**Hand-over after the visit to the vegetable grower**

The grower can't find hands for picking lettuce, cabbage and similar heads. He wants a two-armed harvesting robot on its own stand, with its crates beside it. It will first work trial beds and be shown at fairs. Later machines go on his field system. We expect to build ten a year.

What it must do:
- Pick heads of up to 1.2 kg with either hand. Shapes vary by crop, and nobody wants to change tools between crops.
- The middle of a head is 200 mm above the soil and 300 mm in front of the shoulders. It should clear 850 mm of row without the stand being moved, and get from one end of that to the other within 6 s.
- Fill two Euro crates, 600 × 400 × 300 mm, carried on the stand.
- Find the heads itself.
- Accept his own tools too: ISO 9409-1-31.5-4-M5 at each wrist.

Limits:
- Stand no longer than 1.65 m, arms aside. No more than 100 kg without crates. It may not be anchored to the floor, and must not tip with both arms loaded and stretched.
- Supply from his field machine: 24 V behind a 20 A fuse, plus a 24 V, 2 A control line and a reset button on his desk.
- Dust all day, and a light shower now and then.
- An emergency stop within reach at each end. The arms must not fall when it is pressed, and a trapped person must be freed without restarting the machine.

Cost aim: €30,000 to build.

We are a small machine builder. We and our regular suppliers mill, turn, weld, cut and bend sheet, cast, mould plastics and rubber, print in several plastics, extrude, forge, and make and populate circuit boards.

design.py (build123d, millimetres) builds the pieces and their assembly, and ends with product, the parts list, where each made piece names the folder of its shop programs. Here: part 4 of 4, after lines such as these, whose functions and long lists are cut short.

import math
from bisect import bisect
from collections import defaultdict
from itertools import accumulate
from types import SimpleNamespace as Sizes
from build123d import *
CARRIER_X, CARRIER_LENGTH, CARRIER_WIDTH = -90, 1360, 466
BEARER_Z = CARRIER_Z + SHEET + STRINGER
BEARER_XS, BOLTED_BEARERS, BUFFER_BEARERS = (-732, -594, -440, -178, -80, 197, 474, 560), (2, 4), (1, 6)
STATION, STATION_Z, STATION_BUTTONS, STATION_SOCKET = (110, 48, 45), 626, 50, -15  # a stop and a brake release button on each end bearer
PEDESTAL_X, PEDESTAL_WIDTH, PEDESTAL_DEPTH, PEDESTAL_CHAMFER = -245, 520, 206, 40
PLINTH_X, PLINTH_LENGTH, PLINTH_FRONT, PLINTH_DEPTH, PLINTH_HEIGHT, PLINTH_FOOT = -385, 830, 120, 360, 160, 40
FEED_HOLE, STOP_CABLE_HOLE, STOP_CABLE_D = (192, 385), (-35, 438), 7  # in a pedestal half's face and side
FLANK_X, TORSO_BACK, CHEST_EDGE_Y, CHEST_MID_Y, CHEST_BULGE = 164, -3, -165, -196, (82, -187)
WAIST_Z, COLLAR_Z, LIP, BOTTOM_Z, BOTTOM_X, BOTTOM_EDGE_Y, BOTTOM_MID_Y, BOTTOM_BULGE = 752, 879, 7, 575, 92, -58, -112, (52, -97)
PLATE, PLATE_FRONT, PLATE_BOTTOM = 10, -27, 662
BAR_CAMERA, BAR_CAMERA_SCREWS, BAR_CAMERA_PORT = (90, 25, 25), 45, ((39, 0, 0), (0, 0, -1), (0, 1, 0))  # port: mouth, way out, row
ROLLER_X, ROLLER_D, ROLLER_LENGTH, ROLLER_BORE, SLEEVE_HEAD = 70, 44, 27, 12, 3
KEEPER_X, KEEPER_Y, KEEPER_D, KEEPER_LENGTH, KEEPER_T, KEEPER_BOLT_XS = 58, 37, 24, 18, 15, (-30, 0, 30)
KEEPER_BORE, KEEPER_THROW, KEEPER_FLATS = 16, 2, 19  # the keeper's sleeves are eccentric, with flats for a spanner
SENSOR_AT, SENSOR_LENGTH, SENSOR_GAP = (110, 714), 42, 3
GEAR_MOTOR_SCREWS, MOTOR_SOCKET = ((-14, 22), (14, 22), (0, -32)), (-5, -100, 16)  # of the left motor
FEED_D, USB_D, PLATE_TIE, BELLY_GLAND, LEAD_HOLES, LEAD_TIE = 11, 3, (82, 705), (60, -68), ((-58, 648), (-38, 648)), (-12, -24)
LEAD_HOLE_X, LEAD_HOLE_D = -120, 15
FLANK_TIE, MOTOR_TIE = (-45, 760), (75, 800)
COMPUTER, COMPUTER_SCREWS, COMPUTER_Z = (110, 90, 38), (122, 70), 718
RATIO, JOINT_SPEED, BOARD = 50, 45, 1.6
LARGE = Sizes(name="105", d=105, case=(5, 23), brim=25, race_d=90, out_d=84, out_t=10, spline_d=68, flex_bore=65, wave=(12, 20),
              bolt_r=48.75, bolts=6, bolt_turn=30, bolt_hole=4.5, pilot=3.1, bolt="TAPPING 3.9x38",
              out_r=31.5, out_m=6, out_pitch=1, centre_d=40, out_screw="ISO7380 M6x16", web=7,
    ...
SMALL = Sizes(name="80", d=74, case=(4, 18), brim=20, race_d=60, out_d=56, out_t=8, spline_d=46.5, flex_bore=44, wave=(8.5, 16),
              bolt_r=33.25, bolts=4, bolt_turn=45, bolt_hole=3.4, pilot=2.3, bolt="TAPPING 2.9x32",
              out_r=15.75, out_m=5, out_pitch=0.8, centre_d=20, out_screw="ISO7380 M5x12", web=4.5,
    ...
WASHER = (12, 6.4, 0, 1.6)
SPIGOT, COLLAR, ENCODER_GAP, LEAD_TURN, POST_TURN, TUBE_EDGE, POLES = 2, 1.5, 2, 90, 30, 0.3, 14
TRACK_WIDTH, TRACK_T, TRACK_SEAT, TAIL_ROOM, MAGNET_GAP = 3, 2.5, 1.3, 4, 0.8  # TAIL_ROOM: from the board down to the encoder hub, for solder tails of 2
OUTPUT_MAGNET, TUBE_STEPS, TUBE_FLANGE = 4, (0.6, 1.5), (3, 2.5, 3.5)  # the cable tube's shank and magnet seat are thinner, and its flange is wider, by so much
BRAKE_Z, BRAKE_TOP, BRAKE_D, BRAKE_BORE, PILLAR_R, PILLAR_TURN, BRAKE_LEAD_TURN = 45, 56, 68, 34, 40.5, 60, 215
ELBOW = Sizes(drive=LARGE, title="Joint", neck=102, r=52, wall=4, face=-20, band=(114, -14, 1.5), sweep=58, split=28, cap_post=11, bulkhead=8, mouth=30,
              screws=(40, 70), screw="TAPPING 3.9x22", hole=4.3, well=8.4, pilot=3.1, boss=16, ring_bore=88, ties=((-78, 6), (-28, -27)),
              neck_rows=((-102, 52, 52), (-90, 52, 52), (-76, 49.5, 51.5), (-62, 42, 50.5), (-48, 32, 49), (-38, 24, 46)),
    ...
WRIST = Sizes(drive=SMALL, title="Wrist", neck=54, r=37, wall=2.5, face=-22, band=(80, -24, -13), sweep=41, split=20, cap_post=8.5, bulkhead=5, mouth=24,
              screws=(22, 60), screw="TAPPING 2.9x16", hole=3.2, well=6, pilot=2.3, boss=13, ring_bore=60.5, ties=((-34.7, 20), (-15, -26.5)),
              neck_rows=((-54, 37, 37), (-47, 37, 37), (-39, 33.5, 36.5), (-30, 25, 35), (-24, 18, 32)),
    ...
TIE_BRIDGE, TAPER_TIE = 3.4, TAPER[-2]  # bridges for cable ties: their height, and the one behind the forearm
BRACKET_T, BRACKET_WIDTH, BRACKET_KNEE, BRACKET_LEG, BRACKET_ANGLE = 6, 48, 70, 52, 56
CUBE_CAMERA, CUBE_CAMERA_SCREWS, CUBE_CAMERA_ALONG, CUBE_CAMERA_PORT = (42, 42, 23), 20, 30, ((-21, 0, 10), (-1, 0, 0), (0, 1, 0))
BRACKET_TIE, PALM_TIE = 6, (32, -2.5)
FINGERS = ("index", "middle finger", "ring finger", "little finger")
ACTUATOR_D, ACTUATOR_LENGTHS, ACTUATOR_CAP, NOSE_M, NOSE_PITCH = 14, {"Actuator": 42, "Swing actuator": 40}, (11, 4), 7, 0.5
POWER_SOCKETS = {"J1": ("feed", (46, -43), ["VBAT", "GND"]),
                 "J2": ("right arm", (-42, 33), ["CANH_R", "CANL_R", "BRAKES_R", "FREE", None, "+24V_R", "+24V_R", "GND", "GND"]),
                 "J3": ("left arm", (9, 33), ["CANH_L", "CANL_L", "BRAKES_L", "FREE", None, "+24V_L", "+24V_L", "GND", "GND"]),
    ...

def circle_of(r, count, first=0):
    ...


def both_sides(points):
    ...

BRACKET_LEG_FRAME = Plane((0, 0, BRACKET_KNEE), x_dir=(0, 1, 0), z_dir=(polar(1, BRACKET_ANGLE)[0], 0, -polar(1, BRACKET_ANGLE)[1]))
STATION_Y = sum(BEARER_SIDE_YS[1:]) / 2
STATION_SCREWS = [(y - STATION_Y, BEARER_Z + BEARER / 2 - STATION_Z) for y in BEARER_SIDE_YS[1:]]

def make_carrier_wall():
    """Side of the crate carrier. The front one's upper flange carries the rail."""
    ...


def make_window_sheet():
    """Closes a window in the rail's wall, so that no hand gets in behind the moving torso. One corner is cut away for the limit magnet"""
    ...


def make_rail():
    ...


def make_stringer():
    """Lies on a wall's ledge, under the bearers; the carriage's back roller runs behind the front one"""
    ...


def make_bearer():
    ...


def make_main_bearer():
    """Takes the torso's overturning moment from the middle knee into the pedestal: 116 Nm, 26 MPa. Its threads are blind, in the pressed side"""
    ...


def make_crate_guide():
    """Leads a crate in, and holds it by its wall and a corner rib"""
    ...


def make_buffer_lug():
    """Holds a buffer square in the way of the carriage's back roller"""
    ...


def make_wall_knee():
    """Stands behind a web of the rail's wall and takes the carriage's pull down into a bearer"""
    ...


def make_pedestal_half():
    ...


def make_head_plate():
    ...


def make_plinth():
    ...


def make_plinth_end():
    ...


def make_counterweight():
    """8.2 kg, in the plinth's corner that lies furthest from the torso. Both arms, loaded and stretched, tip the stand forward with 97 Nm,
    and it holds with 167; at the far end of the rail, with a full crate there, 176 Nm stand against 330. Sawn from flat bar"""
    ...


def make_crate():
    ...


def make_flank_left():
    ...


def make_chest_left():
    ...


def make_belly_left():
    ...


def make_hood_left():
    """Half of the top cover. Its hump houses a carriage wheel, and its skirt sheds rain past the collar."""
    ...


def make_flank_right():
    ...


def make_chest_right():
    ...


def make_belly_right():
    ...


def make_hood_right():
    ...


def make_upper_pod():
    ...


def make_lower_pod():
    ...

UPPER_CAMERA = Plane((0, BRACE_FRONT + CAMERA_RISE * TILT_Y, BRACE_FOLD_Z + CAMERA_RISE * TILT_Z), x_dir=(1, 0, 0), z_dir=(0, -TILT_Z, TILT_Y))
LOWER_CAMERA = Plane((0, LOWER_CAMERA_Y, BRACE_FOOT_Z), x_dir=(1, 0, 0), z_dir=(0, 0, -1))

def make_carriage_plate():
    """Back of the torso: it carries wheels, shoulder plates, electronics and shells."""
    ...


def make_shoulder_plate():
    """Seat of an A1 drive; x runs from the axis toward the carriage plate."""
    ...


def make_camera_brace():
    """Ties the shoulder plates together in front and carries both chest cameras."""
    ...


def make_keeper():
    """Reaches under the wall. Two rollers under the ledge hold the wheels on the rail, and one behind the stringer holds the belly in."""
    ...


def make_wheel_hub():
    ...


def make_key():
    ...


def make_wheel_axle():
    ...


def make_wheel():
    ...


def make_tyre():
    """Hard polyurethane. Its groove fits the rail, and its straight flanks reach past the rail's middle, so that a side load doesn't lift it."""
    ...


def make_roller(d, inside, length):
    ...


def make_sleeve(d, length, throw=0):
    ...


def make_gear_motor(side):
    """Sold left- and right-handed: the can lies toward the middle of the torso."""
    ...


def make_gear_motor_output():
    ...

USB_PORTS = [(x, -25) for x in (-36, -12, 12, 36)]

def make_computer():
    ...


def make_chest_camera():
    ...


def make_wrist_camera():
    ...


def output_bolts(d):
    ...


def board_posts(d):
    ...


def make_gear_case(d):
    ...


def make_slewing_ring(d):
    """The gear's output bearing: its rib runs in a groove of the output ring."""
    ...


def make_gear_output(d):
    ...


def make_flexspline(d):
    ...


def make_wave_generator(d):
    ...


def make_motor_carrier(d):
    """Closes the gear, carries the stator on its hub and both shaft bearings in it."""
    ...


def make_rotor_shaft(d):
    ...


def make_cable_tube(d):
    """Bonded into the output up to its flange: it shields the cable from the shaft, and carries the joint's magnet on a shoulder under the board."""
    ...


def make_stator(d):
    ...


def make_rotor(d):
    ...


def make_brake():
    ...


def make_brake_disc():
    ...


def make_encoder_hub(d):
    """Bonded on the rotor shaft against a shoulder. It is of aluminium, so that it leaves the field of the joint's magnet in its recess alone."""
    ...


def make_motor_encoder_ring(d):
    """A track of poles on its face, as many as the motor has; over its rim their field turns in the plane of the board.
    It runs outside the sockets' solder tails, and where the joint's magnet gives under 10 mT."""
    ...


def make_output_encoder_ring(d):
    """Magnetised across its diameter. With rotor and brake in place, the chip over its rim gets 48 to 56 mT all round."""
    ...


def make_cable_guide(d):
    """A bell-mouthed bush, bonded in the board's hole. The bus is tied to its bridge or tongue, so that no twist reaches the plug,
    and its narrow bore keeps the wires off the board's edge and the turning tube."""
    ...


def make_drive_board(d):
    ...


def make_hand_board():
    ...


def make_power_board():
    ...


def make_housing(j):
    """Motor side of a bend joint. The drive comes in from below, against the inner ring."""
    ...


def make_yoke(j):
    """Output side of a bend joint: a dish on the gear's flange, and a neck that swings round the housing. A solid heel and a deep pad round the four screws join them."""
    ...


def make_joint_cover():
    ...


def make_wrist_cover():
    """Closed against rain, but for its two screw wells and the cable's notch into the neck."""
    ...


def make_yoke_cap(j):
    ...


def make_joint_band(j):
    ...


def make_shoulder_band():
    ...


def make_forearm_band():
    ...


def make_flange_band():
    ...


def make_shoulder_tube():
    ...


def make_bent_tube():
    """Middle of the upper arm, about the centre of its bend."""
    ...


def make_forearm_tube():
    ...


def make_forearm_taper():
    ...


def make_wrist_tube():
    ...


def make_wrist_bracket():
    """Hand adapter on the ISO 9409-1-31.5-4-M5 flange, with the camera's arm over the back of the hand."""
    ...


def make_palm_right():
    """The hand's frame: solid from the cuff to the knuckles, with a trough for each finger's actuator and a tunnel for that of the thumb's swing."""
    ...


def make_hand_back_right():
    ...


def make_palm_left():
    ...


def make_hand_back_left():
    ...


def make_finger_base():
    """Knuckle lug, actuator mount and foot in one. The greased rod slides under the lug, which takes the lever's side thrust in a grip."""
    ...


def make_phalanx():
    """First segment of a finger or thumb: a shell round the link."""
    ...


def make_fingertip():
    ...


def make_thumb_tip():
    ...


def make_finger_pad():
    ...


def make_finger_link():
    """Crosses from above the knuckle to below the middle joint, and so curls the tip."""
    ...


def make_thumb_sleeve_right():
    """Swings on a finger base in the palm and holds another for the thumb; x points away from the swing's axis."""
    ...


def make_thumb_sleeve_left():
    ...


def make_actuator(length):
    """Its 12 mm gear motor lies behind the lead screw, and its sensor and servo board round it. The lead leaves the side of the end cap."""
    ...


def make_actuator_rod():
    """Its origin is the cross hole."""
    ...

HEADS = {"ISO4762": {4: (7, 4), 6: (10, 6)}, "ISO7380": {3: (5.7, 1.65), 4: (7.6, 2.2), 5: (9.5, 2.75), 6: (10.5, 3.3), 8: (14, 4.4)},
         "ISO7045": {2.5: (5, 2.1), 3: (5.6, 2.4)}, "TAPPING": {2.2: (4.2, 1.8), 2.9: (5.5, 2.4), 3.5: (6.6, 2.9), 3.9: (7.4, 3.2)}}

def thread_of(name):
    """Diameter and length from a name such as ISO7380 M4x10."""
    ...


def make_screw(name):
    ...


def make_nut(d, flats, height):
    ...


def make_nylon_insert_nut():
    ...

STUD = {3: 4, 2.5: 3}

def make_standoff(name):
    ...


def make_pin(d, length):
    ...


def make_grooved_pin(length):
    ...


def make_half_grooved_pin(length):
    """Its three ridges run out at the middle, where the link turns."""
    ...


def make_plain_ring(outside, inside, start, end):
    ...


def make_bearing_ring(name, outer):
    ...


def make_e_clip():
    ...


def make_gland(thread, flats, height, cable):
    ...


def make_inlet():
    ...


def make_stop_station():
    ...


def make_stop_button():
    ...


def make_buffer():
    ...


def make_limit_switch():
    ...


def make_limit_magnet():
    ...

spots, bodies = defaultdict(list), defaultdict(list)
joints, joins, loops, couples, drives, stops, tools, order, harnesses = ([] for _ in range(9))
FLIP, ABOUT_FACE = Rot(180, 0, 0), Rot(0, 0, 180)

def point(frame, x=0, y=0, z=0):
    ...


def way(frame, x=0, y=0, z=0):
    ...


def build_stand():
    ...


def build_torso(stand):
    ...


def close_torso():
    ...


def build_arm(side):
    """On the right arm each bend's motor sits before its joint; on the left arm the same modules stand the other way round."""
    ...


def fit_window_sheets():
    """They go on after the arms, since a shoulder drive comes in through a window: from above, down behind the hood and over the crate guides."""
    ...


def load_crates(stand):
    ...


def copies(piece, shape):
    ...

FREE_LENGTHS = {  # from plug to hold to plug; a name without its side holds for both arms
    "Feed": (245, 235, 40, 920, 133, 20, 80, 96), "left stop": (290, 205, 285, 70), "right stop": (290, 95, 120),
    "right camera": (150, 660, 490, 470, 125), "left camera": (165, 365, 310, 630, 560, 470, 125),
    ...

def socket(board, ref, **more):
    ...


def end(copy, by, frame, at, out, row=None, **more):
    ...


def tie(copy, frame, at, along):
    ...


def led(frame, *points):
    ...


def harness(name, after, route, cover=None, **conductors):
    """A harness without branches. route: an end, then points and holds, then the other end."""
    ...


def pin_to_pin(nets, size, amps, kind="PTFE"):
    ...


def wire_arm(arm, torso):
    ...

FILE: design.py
def wire_torso(t, arms):
    world = Location()
    harness("Computer supply", t.ready, [socket(t.board, "J4"), *led(world, (34, -86, 862), (10, -88, 815), (0, -58, 788)),
                                         end(t.computer, "JST XH 7", t.computer_at, (0, COMPUTER[1] / 2, 25), (0, 1, 0), (1, 0, 0), keyed="by reach")],
            wires=pin_to_pin(POWER_SOCKETS["J4"][2], "AWG22", 1.5))
    for motor, ref, limit in zip(t.motors, ("J5", "J6"), ("J7", "J8")):
        mouth = (motor.sign * MOTOR_SOCKET[0], *MOTOR_SOCKET[1:])
        harness(f"{motor.side} wheel motor", t.ready, [socket(t.board, ref, keyed="labelled"), *led(world, (motor.sign * 26 - 12, -74, 872), (motor.sign * 68, -52, 852)),
                                                       tie(t.plate, world, (motor.sign * MOTOR_TIE[0], PLATE_FRONT - 1.7, MOTOR_TIE[1]), (0, 0, 1)), [motor.sign * 94, -38, 778],
                                                       end(motor.copies[0], "JST XH 6", motor.at, mouth, (0, -1, 0), (1, 0, 0), keyed="labelled")],
                wires=pin_to_pin(POWER_SOCKETS[ref][2], "AWG22", 0.85))
        harness(f"{motor.side} limit switch", t.ready, [end(motor.switch.copy, "lead", motor.switch.at, (0, 0, SENSOR_LENGTH), (0, 0, 1), (1, 0, 0), pitch=1), [motor.sign * SENSOR_AT[0], -60, 735],
                                                        [motor.sign * 66, -60, 800], socket(t.board, limit, keyed="by reach")],
                "sleeve", wires=pin_to_pin(POWER_SOCKETS[limit][2], "AWG24", 0.02))
    ports = [end(t.computer, "USB-C", t.computer_at, (x, y, COMPUTER[2]), (0, 0, 1), (1, 0, 0), keyed="any port will do") for x, y in USB_PORTS]
    usb = [{"kind": "black USB robot cable", "d": USB_D, "from": "a", "to": "b", "amps": 0.6}]
    bows = [[25, -118, 750]], [[45, -122, 715], [43, -142, 757], [40, -168, 753]]
    for name, port, copy, seat, bow in zip(("Upper camera", "Lower camera"), ports[2:], t.cameras, (UPPER_CAMERA, LOWER_CAMERA), bows):
        harness(name, t.ready, [port, *bow, end(copy, "USB-C", seat.location, *BAR_CAMERA_PORT)], cables=usb)
    for arm, port, hole in zip(arms, ports[1::-1], LEAD_HOLES):
        harness(f"{arm.side} camera", arm.hand.fitted, [port, *belly_loop(arm.side, t, hole), *along_arm(arm)], cables=usb)


def belly_loop(side, t, hole):
    """The right wrist camera's lead is tied where it leaves the belly; the left one's goes on in a drip loop and under the floor."""
    world, y = Location(), LEAD_TIE[1]
    if side == "right":
        return [[-40, -118, 690], [-80, -62, 652], tie(t.bellies[0], world, (LEAD_HOLE_X, hole[0] + (LEAD_HOLE_D - USB_D) / 2, hole[1]), (1, 0, 0)),
                [-165, -50, 610], [-215, -50, 540], [-290, -55, 530], [-370, -55, 630], [-395, -35, 725], [-410, -72, 752]]
    under = tie(t.bellies[0], world, (*LEAD_TIE, BOTTOM_Z - USB_D / 2), (1, 0, 0))
    return [[-60, -100, 725], [-80, -50, 745], tie(t.plate, world, (-PLATE_TIE[0], PLATE_FRONT - USB_D / 2, PLATE_TIE[1]), (0, 0, 1)),
            [LEAD_HOLE_X, *hole], [-152, y, 636], [-156, y, 585], [-130, y, 536], [-106, y, 556], under,
            [88, y, 570], [125, -35, 640], tie(t.flank, world, (FLANK_X + USB_D / 2, *FLANK_TIE), (0, 0, 1)), [195, -30, 810], [235, -25, 730], [280, -30, 640], [325, -50, 700]]


def along_arm(arm):
    """It goes on behind the arm, in a service loop from tie to tie for each two joints."""
    h, upper, fore, lift = arm.hand, arm.bent_at * FLIP, arm.forearm * FLIP, TIE_BRIDGE + USB_D / 2
    leg = h.at * BRACKET_LEG_FRAME.location
    round_elbow = ((-180, -85, 70), (-110, -170, 60), (-25, -170, 50), (10, -90, 50), (42, -12, 48)) if h.sign > 0 else ((-205, 55, 85), (-120, -120, 160), (-30, -95, 115), (40, -10, 58))
    return [tie(arm.bent, upper, (0, 0, ELBOW.r + lift), (1, 0, 0)), *led(fore, *round_elbow),
            tie(arm.taper, fore, (TAPER_TIE[0], 0, TAPER_TIE[1] + lift), (1, 0, 0)), *led(fore, (120, -20, 75), (160, -100, 115), (200, 35 * h.sign - 65, 70)),
            tie(h.bracket, leg, (-h.sign * (BRACKET_WIDTH + USB_D) / 2, BRACKET_TIE, BRACKET_T / 2), (0, 1, 0)), *led(leg, (-h.sign * 40, 52, -2), (-h.sign * 66, 48, 10)),
            end(h.camera, "USB-C", h.camera_at, *CUBE_CAMERA_PORT)]


def wire_feed(stand, t):
    """From the inlet to both stop stations, and in a loop that hangs clear in front of the pedestal, at mid travel, to the carriage."""
    (gland, inlet, *exits), world, free = stand.fittings, Location(), FREE_LENGTHS["Feed"]
    terminals = {f"{name}.{k}": net for name, ref in (("signals", "J9"), ("board", "J1")) for k, net in enumerate(POWER_SOCKETS[ref][2], 1)}
    cores = list(zip(terminals.values(), "123456", ("white", "black", "grey", "violet", "brown", "blue"), (0.75, 0.75, 0.75, 0.75, 4, 4), (0.05, 0.6, 0.6, 1.1, 18, 18)))
    ends = {"inlet": end(inlet.copy, "solder", inlet.at, (0, 0, -12), (0, 0, -1), pins={str(k): point(inlet.at, x, y, -12) for k, (x, y) in enumerate(circle_of(5.5, 6), 1)}),
            "strip": {"by": "strip", "at": point(gland.at, 0, 0, -30), "along": way(gland.at, z=-1)},
            "tail": {"by": "strip", "at": [PLATE_TIE[0], PLATE_FRONT - FEED_D / 2, PLATE_TIE[1] + 20], "along": [0, 0, 1], "body": "torso"},
            "board": socket(t.board, "J1"), "signals": socket(t.board, "J9")}
    holds = {"fork": {"at": [PEDESTAL_X, CARRIER_WIDTH / 2, PLINTH_HEIGHT + FEED_HOLE[1]], "along": [1, 0, 0]},
             "pedestal": {"by": gland.copy, "at": point(gland.at, 0, 0, 10), "along": way(gland.at, z=1)},
             "belly": {"by": t.gland, "at": point(t.gland_at, 0, 0, 10), "along": [0, 0, 1]},
             "plate": tie(t.plate, world, (PLATE_TIE[0], PLATE_FRONT - FEED_D / 2, PLATE_TIE[1]), (0, 0, 1))}
    runs = [{"via": ["inlet", free[0], "fork"], "cover": "sleeve"}, {"via": ["fork", free[1], "strip"], "cover": "sleeve"},
            ["strip", free[2], "pedestal", free[3], [-75, 10, 480], [-110, -20, 340], [-20, -60, 250], [70, -72, 380], "belly", free[4], [68, -62, 650], "plate", free[5], "tail"],
            ["tail", free[6], [66, -38, 762], "board"], ["tail", free[7], [58, -42, 756], "signals"]]
    for side, station, way_out, tied in zip(("right", "left"), stand.stations, exits, ((1,), (5, 6))):
        ends[side] = end(station.copy, "M12 8", station.at, (0, STATION_SOCKET, 0), (0, 0, -1), fitted_in_place=True, keyed="by reach")
        leg = {f"{side} gland": {"by": way_out.copy, "at": point(way_out.at, 0, 0, 8.5), "along": way(way_out.at, z=1)},
               **{f"bearer {k + 1}": tie(stand.bearers[k], world, (BEARER_XS[k], STATION_Y, BEARER_Z - STOP_CABLE_D / 2), way(way_out.at, z=1)) for k in tied}}
        holds.update(leg)
        runs.append({"via": ["fork", *(item for pair in zip(FREE_LENGTHS[f"{side} stop"], (*leg, side)) for item in pair)], "cover": "sleeve"})
    stop_wires = (("VAUX", "inlet.3", "right.1", "red"), ("VAUX", "inlet.4", "right.3", "red"), ("VAUX", "inlet.5", "right.5", "red"), ("VAUX", "inlet.5", "left.5", "red"),
                  ("LINK_A", "right.2", "left.1", "black"), ("LINK_B", "right.4", "left.3", "grey"), ("STOP_A", "left.2", "strip.2", "black"), ("STOP_B", "left.4", "strip.3", "grey"),
                  ("RESET", "inlet.6", "strip.1", "white"), ("RELEASE", "right.6", "strip.4", "violet"), ("RELEASE", "left.6", "strip.4", "violet"))
    harnesses.append({"name": "Feed", "after": "@torso", "ends": ends, "holds": holds, "runs": runs,
                      "wires": [["VBAT", "inlet.1", "strip.5", "4 mm2 brown", 18], ["GND", "inlet.2", "strip.6", "4 mm2 blue", 18],
                                *([net, a, b, f"0.5 mm2 {shade}", 1.1 if net == "RELEASE" else 0.6] for net, a, b, shade in stop_wires),
                                *([net, f"tail.{k}", terminal, f"{mm2} mm2 {shade}", amps] for terminal, (net, k, shade, mm2, amps) in zip(terminals, cores))],
                      "cables": [{"kind": "6x4 hybrid robot cable", "d": FEED_D, "from": "strip", "to": "tail",
                                  "cores": [[net, k, k, f"{shade} {mm2} mm2", amps] for net, k, shade, mm2, amps in cores]}]})


def wire_up(stand, torso, arms):
    wire_feed(stand, torso)
    wire_torso(torso, arms)
    for arm in arms:
        wire_arm(arm, torso)


ANTHRACITE, BLACK, GREEN, WHITE, ALUMINIUM, BLACK_ANODISED = "#323235 plastic", "#2a2a2c plastic", "#0fa583 plastic", "#efece4 plastic", "aluminium", "black anodised aluminium"


def made(material, finish, *names):
    return {name: {"folder": name.lower().replace(" ", "_"), "material": material, "finish": finish} for name in names}


def bought(what, material, finish, grams, threads=(), **more):
    return {"bought": what, "material": material, "finish": finish, "grams": grams, **({"threads": list(threads)} if threads else {}), **more}


def threads(d, pitch, start, end, points=((0, 0),), male=False):
    return [{"male": male, "d": d, "pitch": pitch, "from": [x, y, start], "to": [x, y, end]} for x, y in points]


def drive_parts(d):
    gear, motor, g = f"polymer strain wave reducer size {d.name}, {RATIO}:1, with slewing ring", f"frameless brushless outrunner motor 24 V {d.watts} W", d.grams
    parts = {"Gear case": bought(gear, "PA6-GF30", ANTHRACITE, g["case"]), "Flexspline": bought(gear, "PA6", ANTHRACITE, g["flex"]),
             "Slewing ring": bought(gear, "PA6", "#e2d9a8 plastic", g["race"]), "Wave generator": bought(gear, "steel", "steel", g["wave"]),
             "Gear output": bought(gear, "aluminium 6061-T6", "#8a5636 plastic", g["out"], threads(d.out_m, d.out_pitch, 0, d.out_t, output_bolts(d))),
             "Stator": bought(motor, "steel", "copper", g["stator"]), "Rotor": bought(motor, "steel", "steel", g["rotor"]),
             "Motor encoder ring": bought(f"multipole encoder ring, bonded NdFeB, {POLES} poles on its face, {2 * d.track_r + TRACK_WIDTH:g} x {2 * d.track_r - TRACK_WIDTH:g} x {TRACK_T}", "neodymium", "dark grey plastic", g["track"]),
             "Output encoder ring": bought(f"diametral ring magnet NdFeB N38SH, bore {d.tube_d - TUBE_STEPS[1]:g}", "neodymium", "nickel", g["magnet"])}
    return {**{f"{name} {d.name}": part for name, part in parts.items()}, **made("aluminium 6061-T6", BLACK_ANODISED, f"Motor carrier {d.name}"),
            **made("stainless steel 303", "stainless steel", f"Rotor shaft {d.name}"), **made("aluminium 6061-T6", ALUMINIUM, f"Cable tube {d.name}", f"Encoder hub {d.name}"),
            **made("FR4", "green", f"Drive board {d.name}"), **made("PA12", WHITE, f"Cable guide {d.name}")}


def standard_parts():
    parts = {name: {"bought": name, "finish": "stainless steel" if name.startswith("ISO") else "blackened steel"} for name in spots if name.split()[0] in HEADS}
    parts.update({name: {"bought": f"BEARING {name.split()[1]}"} for name in spots if name.startswith("Bearing")})
    for name in (name for name in spots if name.startswith("Standoff")):
        d, length = thread_of(name)
        pitch = {3: 0.5, 2.5: 0.45}[d]
        parts[name] = bought(f"hexagon spacer M{d:g} x {length:g}, male and female", "brass", "brass", round(length / 9, 1),
                             threads(d, pitch, 0, -STUD[d], male=True) + threads(d, pitch, length, length - 5.5))
    return parts


def posture(side, angles, grip=0):
    strokes = dict(zip((*FINGERS, "thumb", "thumb swing"), (3, 3.5, 4.5, 5, 0.7, 0.5)))
    return {**{f"{side} A{k}": angle for k, angle in enumerate(angles, 1)}, **{f"{side} {name}": -grip * stroke for name, stroke in strokes.items()}}


AT_PLANT = (-6, 16, -20, 10, 12, -25), (6, -6, 20, -10, -12, 25)
LIFTED = (165, 18, 28, 111, 73, -85), (-30, 20, -15, 40, -35, 60)


if __name__ == "__main__":
    stand = build_stand()
    torso = build_torso(stand)
    arms = [build_arm(side) for side in ("right", "left")]
    order.extend(lid_step for arm in arms for k in (1, 2, 4) for lid_step in arm.drives[k].bend.lids)
    close_torso()
    fit_window_sheets()
    load_crates(stand)
    wire_up(stand, torso, arms)
    assembly = Compound(children=[
        *copies("Plinth", make_plinth()),  # Plinth
        *copies("Plinth end", make_plinth_end()),  # Plinth end
        *copies("Pedestal half", make_pedestal_half()),  # Pedestal half
        *copies("Head plate", make_head_plate()),  # Head plate
        *copies("Counterweight", make_counterweight()),  # Counterweight
        *copies("Carrier wall", make_carrier_wall()),  # Carrier wall
        *copies("Rail", make_rail()),  # Rail
        *copies("Stringer", make_stringer()),  # Stringer
        *copies("Bearer", make_bearer()),  # Bearer
        *copies("Main bearer", make_main_bearer()),  # Main bearer
        *copies("Crate guide", make_crate_guide()),  # Crate guide
        *copies("Buffer lug", make_buffer_lug()),  # Buffer lug
        *copies("Buffer", make_buffer()),  # Buffer
        *copies("Wall knee", make_wall_knee()),  # Wall knee
        *copies("Nut M8", make_nylon_insert_nut()),  # Nut M8
        *copies("Cable gland", make_gland(16, 19, 25, STOP_CABLE_D)),  # Cable gland
        *copies("Feed gland", make_gland(20, 24, 28, FEED_D)),  # Feed gland
        *copies("Lock nut M16", make_nut(16, 19, 3)),  # Lock nut M16
        *copies("Supply inlet", make_inlet()),  # Supply inlet
        *copies("Stop button", make_stop_button()),  # Stop button
        *copies("Stop station", make_stop_station()),  # Stop station
        *copies("Lock nut M20", make_nut(20, 24, 3.5)),  # Lock nut M20
        *copies("Limit switch", make_limit_switch()),  # Limit switch
        *copies("Limit magnet", make_limit_magnet()),  # Limit magnet
        *copies("Window sheet", make_window_sheet()),  # Window sheet
        *copies("Lock nut M12", make_nut(12, 17, 4)),  # Lock nut M12
        *copies("Carriage plate", make_carriage_plate()),  # Carriage plate
        *copies("Dowel 4x16", make_pin(4, 16)),  # Dowel 4x16
        *copies("Shoulder plate", make_shoulder_plate()),  # Shoulder plate
        *copies("Wheel hub", make_wheel_hub()),  # Wheel hub
        *copies("Bearing 6001 outer ring", make_bearing_ring("6001", outer=True)),  # Bearing 6001 outer ring
        *copies("Bearing 6001 inner ring", make_bearing_ring("6001", outer=False)),  # Bearing 6001 inner ring
        *copies("Wheel", make_wheel()),  # Wheel
        *copies("Wheel axle", make_wheel_axle()),  # Wheel axle
        *copies("Tyre", make_tyre()),  # Tyre
        *copies("Key", make_key()),  # Key
        *copies("E-clip", make_e_clip()),  # E-clip

        *copies("Guide roller", make_roller(ROLLER_D, ROLLER_BORE, ROLLER_LENGTH)),  # Guide roller
        *copies("Roller sleeve", make_sleeve(ROLLER_BORE, ROLLER_LENGTH)),  # Roller sleeve
        *copies("Keeper", make_keeper()),  # Keeper
        *copies("Keeper roller", make_roller(KEEPER_D, KEEPER_BORE, KEEPER_LENGTH)),  # Keeper roller
        *copies("Keeper sleeve", make_sleeve(KEEPER_BORE, KEEPER_LENGTH, KEEPER_THROW)),  # Keeper sleeve
        *copies("Carriage motor left", make_gear_motor(1)),  # Carriage motor left
        *copies("Carriage motor output", make_gear_motor_output()),  # Carriage motor output
        *copies("Carriage motor right", make_gear_motor(-1)),  # Carriage motor right
        *copies("Power board", make_power_board()),  # Power board
        *copies("Computer", make_computer()),  # Computer
        *copies("Camera brace", make_camera_brace()),  # Camera brace
        *copies("Chest camera", make_chest_camera()),  # Chest camera
        *copies("Flank right", make_flank_right()),  # Flank right
        *copies("Belly right", make_belly_right()),  # Belly right
        *copies("Insert M4", make_plain_ring(5, 4, -6, 0)),  # Insert M4
        *copies("Flank left", make_flank_left()),  # Flank left
        *copies("Belly left", make_belly_left()),  # Belly left
        *copies("Lower pod", make_lower_pod()),  # Lower pod
        *copies("Motor carrier 105", make_motor_carrier(LARGE)),  # Motor carrier 105
        *copies("Stator 105", make_stator(LARGE)),  # Stator 105
        *copies("Bearing 6804 outer ring", make_bearing_ring("6804", outer=True)),  # Bearing 6804 outer ring
        *copies("Bearing 6804 inner ring", make_bearing_ring("6804", outer=False)),  # Bearing 6804 inner ring
        *copies("Rotor shaft 105", make_rotor_shaft(LARGE)),  # Rotor shaft 105
        *copies("Rotor 105", make_rotor(LARGE)),  # Rotor 105
        *copies("Wave generator 105", make_wave_generator(LARGE)),  # Wave generator 105
        *copies("Gear case 105", make_gear_case(LARGE)),  # Gear case 105
        *copies("Flexspline 105", make_flexspline(LARGE)),  # Flexspline 105
        *copies("Slewing ring 105", make_slewing_ring(LARGE)),  # Slewing ring 105
        *copies("Gear output 105", make_gear_output(LARGE)),  # Gear output 105
        *copies("Cable tube 105", make_cable_tube(LARGE)),  # Cable tube 105
        *copies("Encoder hub 105", make_encoder_hub(LARGE)),  # Encoder hub 105
        *copies("Motor encoder ring 105", make_motor_encoder_ring(LARGE)),  # Motor encoder ring 105
        *copies("Output encoder ring 105", make_output_encoder_ring(LARGE)),  # Output encoder ring 105
        *copies("Brake", make_brake()),  # Brake
        *copies("Brake disc", make_brake_disc()),  # Brake disc
        *copies("Drive board 105", make_drive_board(LARGE)),  # Drive board 105
        *copies("Cable guide 105", make_cable_guide(LARGE)),  # Cable guide 105
        *copies("Shoulder tube", make_shoulder_tube()),  # Shoulder tube
        *copies("Shoulder band", make_shoulder_band()),  # Shoulder band
        *copies("Washer M6", make_plain_ring(*WASHER)),  # Washer M6
        *copies("Bent tube", make_bent_tube()),  # Bent tube
        *copies("Joint housing", make_housing(ELBOW)),  # Joint housing
        *copies("Joint yoke", make_yoke(ELBOW)),  # Joint yoke
        *copies("Joint band", make_joint_band(ELBOW)),  # Joint band
        *copies("Joint cover", make_joint_cover()),  # Joint cover
        *copies("Joint yoke cap", make_yoke_cap(ELBOW)),  # Joint yoke cap
        *copies("Forearm tube", make_forearm_tube()),  # Forearm tube
        *copies("Motor carrier 80", make_motor_carrier(SMALL)),  # Motor carrier 80
        *copies("Stator 80", make_stator(SMALL)),  # Stator 80
        *copies("Bearing 6802 outer ring", make_bearing_ring("6802", outer=True)),  # Bearing 6802 outer ring
        *copies("Bearing 6802 inner ring", make_bearing_ring("6802", outer=False)),  # Bearing 6802 inner ring
        *copies("Rotor shaft 80", make_rotor_shaft(SMALL)),  # Rotor shaft 80
        *copies("Rotor 80", make_rotor(SMALL)),  # Rotor 80
        *copies("Wave generator 80", make_wave_generator(SMALL)),  # Wave generator 80
        *copies("Gear case 80", make_gear_case(SMALL)),  # Gear case 80
        *copies("Flexspline 80", make_flexspline(SMALL)),  # Flexspline 80
        *copies("Slewing ring 80", make_slewing_ring(SMALL)),  # Slewing ring 80
        *copies("Gear output 80", make_gear_output(SMALL)),  # Gear output 80
        *copies("Cable tube 80", make_cable_tube(SMALL)),  # Cable tube 80
        *copies("Encoder hub 80", make_encoder_hub(SMALL)),  # Encoder hub 80
        *copies("Motor encoder ring 80", make_motor_encoder_ring(SMALL)),  # Motor encoder ring 80
        *copies("Output encoder ring 80", make_output_encoder_ring(SMALL)),  # Output encoder ring 80
        *copies("Drive board 80", make_drive_board(SMALL)),  # Drive board 80
        *copies("Cable guide 80", make_cable_guide(SMALL)),  # Cable guide 80
        *copies("Forearm taper", make_forearm_taper()),  # Forearm taper
        *copies("Forearm band", make_forearm_band()),  # Forearm band
        *copies("Wrist tube", make_wrist_tube()),  # Wrist tube
        *copies("Wrist housing", make_housing(WRIST)),  # Wrist housing
        *copies("Wrist yoke", make_yoke(WRIST)),  # Wrist yoke
        *copies("Wrist band", make_joint_band(WRIST)),  # Wrist band
        *copies("Wrist cover", make_wrist_cover()),  # Wrist cover
        *copies("Wrist yoke cap", make_yoke_cap(WRIST)),  # Wrist yoke cap
        *copies("Flange band", make_flange_band()),  # Flange band
        *copies("Wrist bracket", make_wrist_bracket()),  # Wrist bracket
        *copies("Wrist camera", make_wrist_camera()),  # Wrist camera
        *copies("Palm right", make_palm_right()),  # Palm right
        *copies("Finger base", make_finger_base()),  # Finger base
        *copies("Swing actuator", make_actuator(ACTUATOR_LENGTHS["Swing actuator"])),  # Swing actuator
        *copies("Swing actuator rod", make_actuator_rod()),  # Swing actuator rod
        *copies("Actuator", make_actuator(ACTUATOR_LENGTHS["Actuator"])),  # Actuator
        *copies("Actuator rod", make_actuator_rod()),  # Actuator rod
        *copies("Dowel 2x16", make_grooved_pin(16)),  # Dowel 2x16
        *copies("Finger link", make_finger_link()),  # Finger link
        *copies("Thumb tip", make_thumb_tip()),  # Thumb tip
        *copies("Finger pad", make_finger_pad()),  # Finger pad
        *copies("Dowel 2x8", make_half_grooved_pin(8)),  # Dowel 2x8
        *copies("Phalanx", make_phalanx()),  # Phalanx
        *copies("Thumb sleeve right", make_thumb_sleeve_right()),  # Thumb sleeve right
        *copies("Fingertip", make_fingertip()),  # Fingertip
        *copies("Hand board", make_hand_board()),  # Hand board
        *copies("Hand back right", make_hand_back_right()),  # Hand back right
        *copies("Palm left", make_palm_left()),  # Palm left
        *copies("Thumb sleeve left", make_thumb_sleeve_left()),  # Thumb sleeve left
        *copies("Hand back left", make_hand_back_left()),  # Hand back left
        *copies("Hood right", make_hood_right()),  # Hood right
        *copies("Hood left", make_hood_left()),  # Hood left
        *copies("Upper pod", make_upper_pod()),  # Upper pod
        *copies("Chest right", make_chest_right()),  # Chest right
        *copies("Chest left", make_chest_left()),  # Chest left
        *copies("Crate", make_crate()),  # Crate
        *copies("ISO4762 M4x12", make_screw("ISO4762 M4x12")),  # ISO4762 M4x12
        *copies("ISO4762 M4x30", make_screw("ISO4762 M4x30")),  # ISO4762 M4x30
        *copies("ISO4762 M6x25", make_screw("ISO4762 M6x25")),  # ISO4762 M6x25
        *copies("ISO4762 M6x45", make_screw("ISO4762 M6x45")),  # ISO4762 M6x45
        *copies("ISO7045 M2.5x6", make_screw("ISO7045 M2.5x6")),  # ISO7045 M2.5x6
        *copies("ISO7045 M3x5", make_screw("ISO7045 M3x5")),  # ISO7045 M3x5
        *copies("ISO7380 M3x6", make_screw("ISO7380 M3x6")),  # ISO7380 M3x6
        *copies("ISO7380 M3x8", make_screw("ISO7380 M3x8")),  # ISO7380 M3x8
        *copies("ISO7380 M4x10", make_screw("ISO7380 M4x10")),  # ISO7380 M4x10
        *copies("ISO7380 M4x35", make_screw("ISO7380 M4x35")),  # ISO7380 M4x35
        *copies("ISO7380 M5x12", make_screw("ISO7380 M5x12")),  # ISO7380 M5x12
        *copies("ISO7380 M6x16", make_screw("ISO7380 M6x16")),  # ISO7380 M6x16
        *copies("ISO7380 M6x35", make_screw("ISO7380 M6x35")),  # ISO7380 M6x35
        *copies("ISO7380 M8x16", make_screw("ISO7380 M8x16")),  # ISO7380 M8x16
        *copies("ISO7380 M8x20", make_screw("ISO7380 M8x20")),  # ISO7380 M8x20
        *copies("Standoff M2.5x22", make_standoff("Standoff M2.5x22")),  # Standoff M2.5x22
        *copies("Standoff M3x16", make_standoff("Standoff M3x16")),  # Standoff M3x16
        *copies("Standoff M3x7", make_standoff("Standoff M3x7")),  # Standoff M3x7
        *copies("TAPPING 2.2x13", make_screw("TAPPING 2.2x13")),  # TAPPING 2.2x13
        *copies("TAPPING 2.2x6.5", make_screw("TAPPING 2.2x6.5")),  # TAPPING 2.2x6.5
        *copies("TAPPING 2.2x9.5", make_screw("TAPPING 2.2x9.5")),  # TAPPING 2.2x9.5
        *copies("TAPPING 2.9x16", make_screw("TAPPING 2.9x16")),  # TAPPING 2.9x16
        *copies("TAPPING 2.9x32", make_screw("TAPPING 2.9x32")),  # TAPPING 2.9x32
        *copies("TAPPING 3.5x13", make_screw("TAPPING 3.5x13")),  # TAPPING 3.5x13
        *copies("TAPPING 3.9x22", make_screw("TAPPING 3.9x22")),  # TAPPING 3.9x22
        *copies("TAPPING 3.9x38", make_screw("TAPPING 3.9x38")),  # TAPPING 3.9x38
    ])

    CARRIAGE_MOTOR = "back-drivable gear motor with four-start worm, 24 V 20 W, 1.25 Nm at 65 rpm, with encoder, CAN servo driver and two limit inputs"
    ACTUATOR = "micro linear servo actuator 14 x 42, 8 V 2.5 W, 100 N at 4 mm/s, stroke 12, self-locking lead screw"
    SWING_ACTUATOR = "short micro linear servo actuator 14 x 40, 8 V 1.5 W, 100 N at 2 mm/s, stroke 12, self-locking lead screw"
    STOP_STATION = "emergency stop station IP67, two break contacts 24 V 3 A, with hold-to-run button and M12 socket"
    BRAKE = "spring-applied brake 24 V 4 W, 1 Nm"
    product = {
        "name": "Two-arm vegetable harvesting robot",
        "yearly": 10,
        "pieces": {
            **made("aluminium 5052-H32", ALUMINIUM, "Plinth", "Plinth end", "Pedestal half", "Head plate", "Carrier wall", "Window sheet", "Camera brace"),
            **made("aluminium 6063-T6", ALUMINIUM, "Bearer", "Stringer"),
            **made("aluminium 6061-T6", ALUMINIUM, "Main bearer", "Rail", "Wall knee", "Crate guide", "Buffer lug", "Carriage plate", "Keeper", "Shoulder plate", "Wheel hub", "Wheel"),
            **made("aluminium 6061-T6", BLACK_ANODISED, "Finger base"),
            **made("mild steel S235", "zinc steel", "Counterweight"),
            **made("stainless steel 303", "stainless steel", "Wheel axle", "Roller sleeve", "Keeper sleeve"),
            **made("stainless steel 304", "stainless steel", "Finger link"),
            **made("acetal (POM)", "black plastic", "Guide roller", "Keeper roller"),
            **made("TPU", "#c9a227 plastic", "Tyre"),
            **made("rubber EPDM", "black rubber", "Finger pad"),
            **made("ASA", BLACK, "Belly right", "Belly left", "Hood right", "Hood left"),
            **made("PA12", BLACK, "Flank right", "Flank left", "Chest right", "Chest left"),
            **made("PA12", BLACK, "Upper pod", "Lower pod", "Wrist bracket", "Fingertip", "Thumb tip", "Thumb sleeve right", "Thumb sleeve left"),
            **made("PA12", ANTHRACITE, *(f"{j.title} {shell}" for j in (ELBOW, WRIST) for shell in ("housing", "yoke", "cover", "yoke cap")),
                   "Shoulder tube", "Bent tube", "Forearm tube", "Forearm taper", "Wrist tube"),
            **made("PA12", GREEN, "Shoulder band", "Joint band", "Forearm band", "Wrist band", "Flange band"),
            **made("PA12", WHITE, "Palm right", "Palm left", "Hand back right", "Hand back left", "Phalanx"),
            **made("FR4", "green", "Power board", "Hand board"),
            **drive_parts(LARGE), **drive_parts(SMALL), **standard_parts(),
            "Brake": bought(BRAKE, "steel", "zinc steel", 210, threads(3, 0.5, BRAKE_TOP, BRAKE_TOP - 5, board_posts(LARGE))),
            "Brake disc": bought(BRAKE, "steel", "blackened steel", 15),
            **{kind: bought(what, "steel", "blackened steel", grams, threads(NOSE_M, NOSE_PITCH, 0, 6, male=True)) for kind, what, grams in (("Actuator", ACTUATOR, 24), ("Swing actuator", SWING_ACTUATOR, 22))},
            **{kind: bought(what, "stainless steel 304", "stainless steel", 3) for kind, what in (("Actuator rod", ACTUATOR), ("Swing actuator rod", SWING_ACTUATOR))},
            **{f"Carriage motor {side}": bought(CARRIAGE_MOTOR, "steel", "zinc steel", 360) for side in ("left", "right")},
            "Carriage motor output": bought(CARRIAGE_MOTOR, "steel", "steel", 20),
            "Buffer": bought("rubber buffer 20 x 15 with M6 stud", "rubber NR", "black rubber", 12, threads(6, 1, 0, -PLATE, male=True)),
            "Limit switch": bought("magnetic proximity switch M12, unipolar Hall, normally closed, 24 V 10 mA, IP67", "brass", "nickel", 25, threads(12, 1, 0, SENSOR_LENGTH, male=True)),
            "Limit magnet": bought("block magnet NdFeB 30 x 10 x 5, epoxy coated", "neodymium", "black plastic", 11),
            "Computer": bought("fanless vision computer 24 V 25 W with two CAN ports, four USB-C ports and Wi-Fi", "aluminium 6061-T6", BLACK_ANODISED, 560),
            "Chest camera": bought("stereo depth camera 90 x 25 x 25, USB 5 V 3 W", "aluminium 6061-T6", ALUMINIUM, 75, threads(3, 0.5, 0, 5, both_sides([(BAR_CAMERA_SCREWS / 2, 0)]))),
            "Wrist camera": bought("stereo depth camera 42 x 42 x 23, USB 5 V 2 W", "aluminium 6061-T6", ALUMINIUM, 60, threads(3, 0.5, 0, 5, both_sides([(CUBE_CAMERA_SCREWS / 2, 0)]))),
            "Crate": bought("vented Euro produce crate 600 x 400 x 300", "PP", "#17703a plastic", 2000, prop=True),
            "Stop station": bought(STOP_STATION, "PC", "#f2c200 plastic", 150, threads(4, 0.7, 0, 10, STATION_SCREWS)),
            "Stop button": bought(STOP_STATION, "PC", "#c8201e plastic", 20),
            "Supply inlet": bought("M23 power panel plug, six poles, 250 V 28 A", "brass", "nickel", 60, threads(20, 1.5, 0, -12, male=True)),
            "Feed gland": bought("cable gland M20 x 1.5", "PA6", "black plastic", 10, threads(20, 1.5, 0, -8, male=True)),
            "Lock nut M16": bought("lock nut M16 x 1.5", "brass", "nickel", 3, threads(16, 1.5, 0, 3)),
            "Lock nut M20": bought("lock nut M20 x 1.5", "brass", "nickel", 5, threads(20, 1.5, 0, 3.5)),
            "Lock nut M12": bought("lock nut M12 x 1", "brass", "nickel", 4, threads(12, 1, 0, 4)),
            "Cable gland": {"bought": "GLAND M16", "finish": "black plastic"}, "Nut M8": {"bought": "ISO7040 M8"}, "Insert M4": {"bought": "INSERT M4x6"},
            "Washer M6": {"bought": "ISO7089 M6"},
            "Key": bought("parallel key DIN 6885 A, 4 x 4 x 12", "steel", "steel", 1.4), "E-clip": {"bought": "DIN6799 9"},
            "Dowel 4x16": {"bought": "ISO2338 4x16", "finish": "stainless steel"},
            "Dowel 2x8": bought("grooved pin ISO 8745, 2 x 8, A1", "stainless steel 303", "stainless steel", 0.2),
            "Dowel 2x16": bought("grooved pin ISO 8743, 2 x 16, C1, hardened to 45 HRC", "stainless steel 420", "stainless steel", 0.4),
        },
        "bodies": bodies, "joins": joins, "joints": joints, "stops": stops, "loops": loops, "couples": couples, "drives": drives, "tools": tools,
        "harnesses": harnesses, "order": order,
        "beside": ["Crate-3"],
        "carries": [{"on": stand.bearers, "newtons": 300}],  # two full crates
        "spec": {"grams": 90000, "volts": 24, "watts": 430},
        "show": [
            {"move": {**posture("right", right, grips[0]), **posture("left", left, grips[1]), "carriage": travel}, "seconds": seconds}
            for (right, left), grips, travel, seconds in ((AT_PLANT, (0, 0), 0, 0.8), (AT_PLANT, (1, 1), 0, 0.6), (LIFTED, (1, 0), -485, 4), (LIFTED, (0, 0), -485, 0.6))
        ],
    }
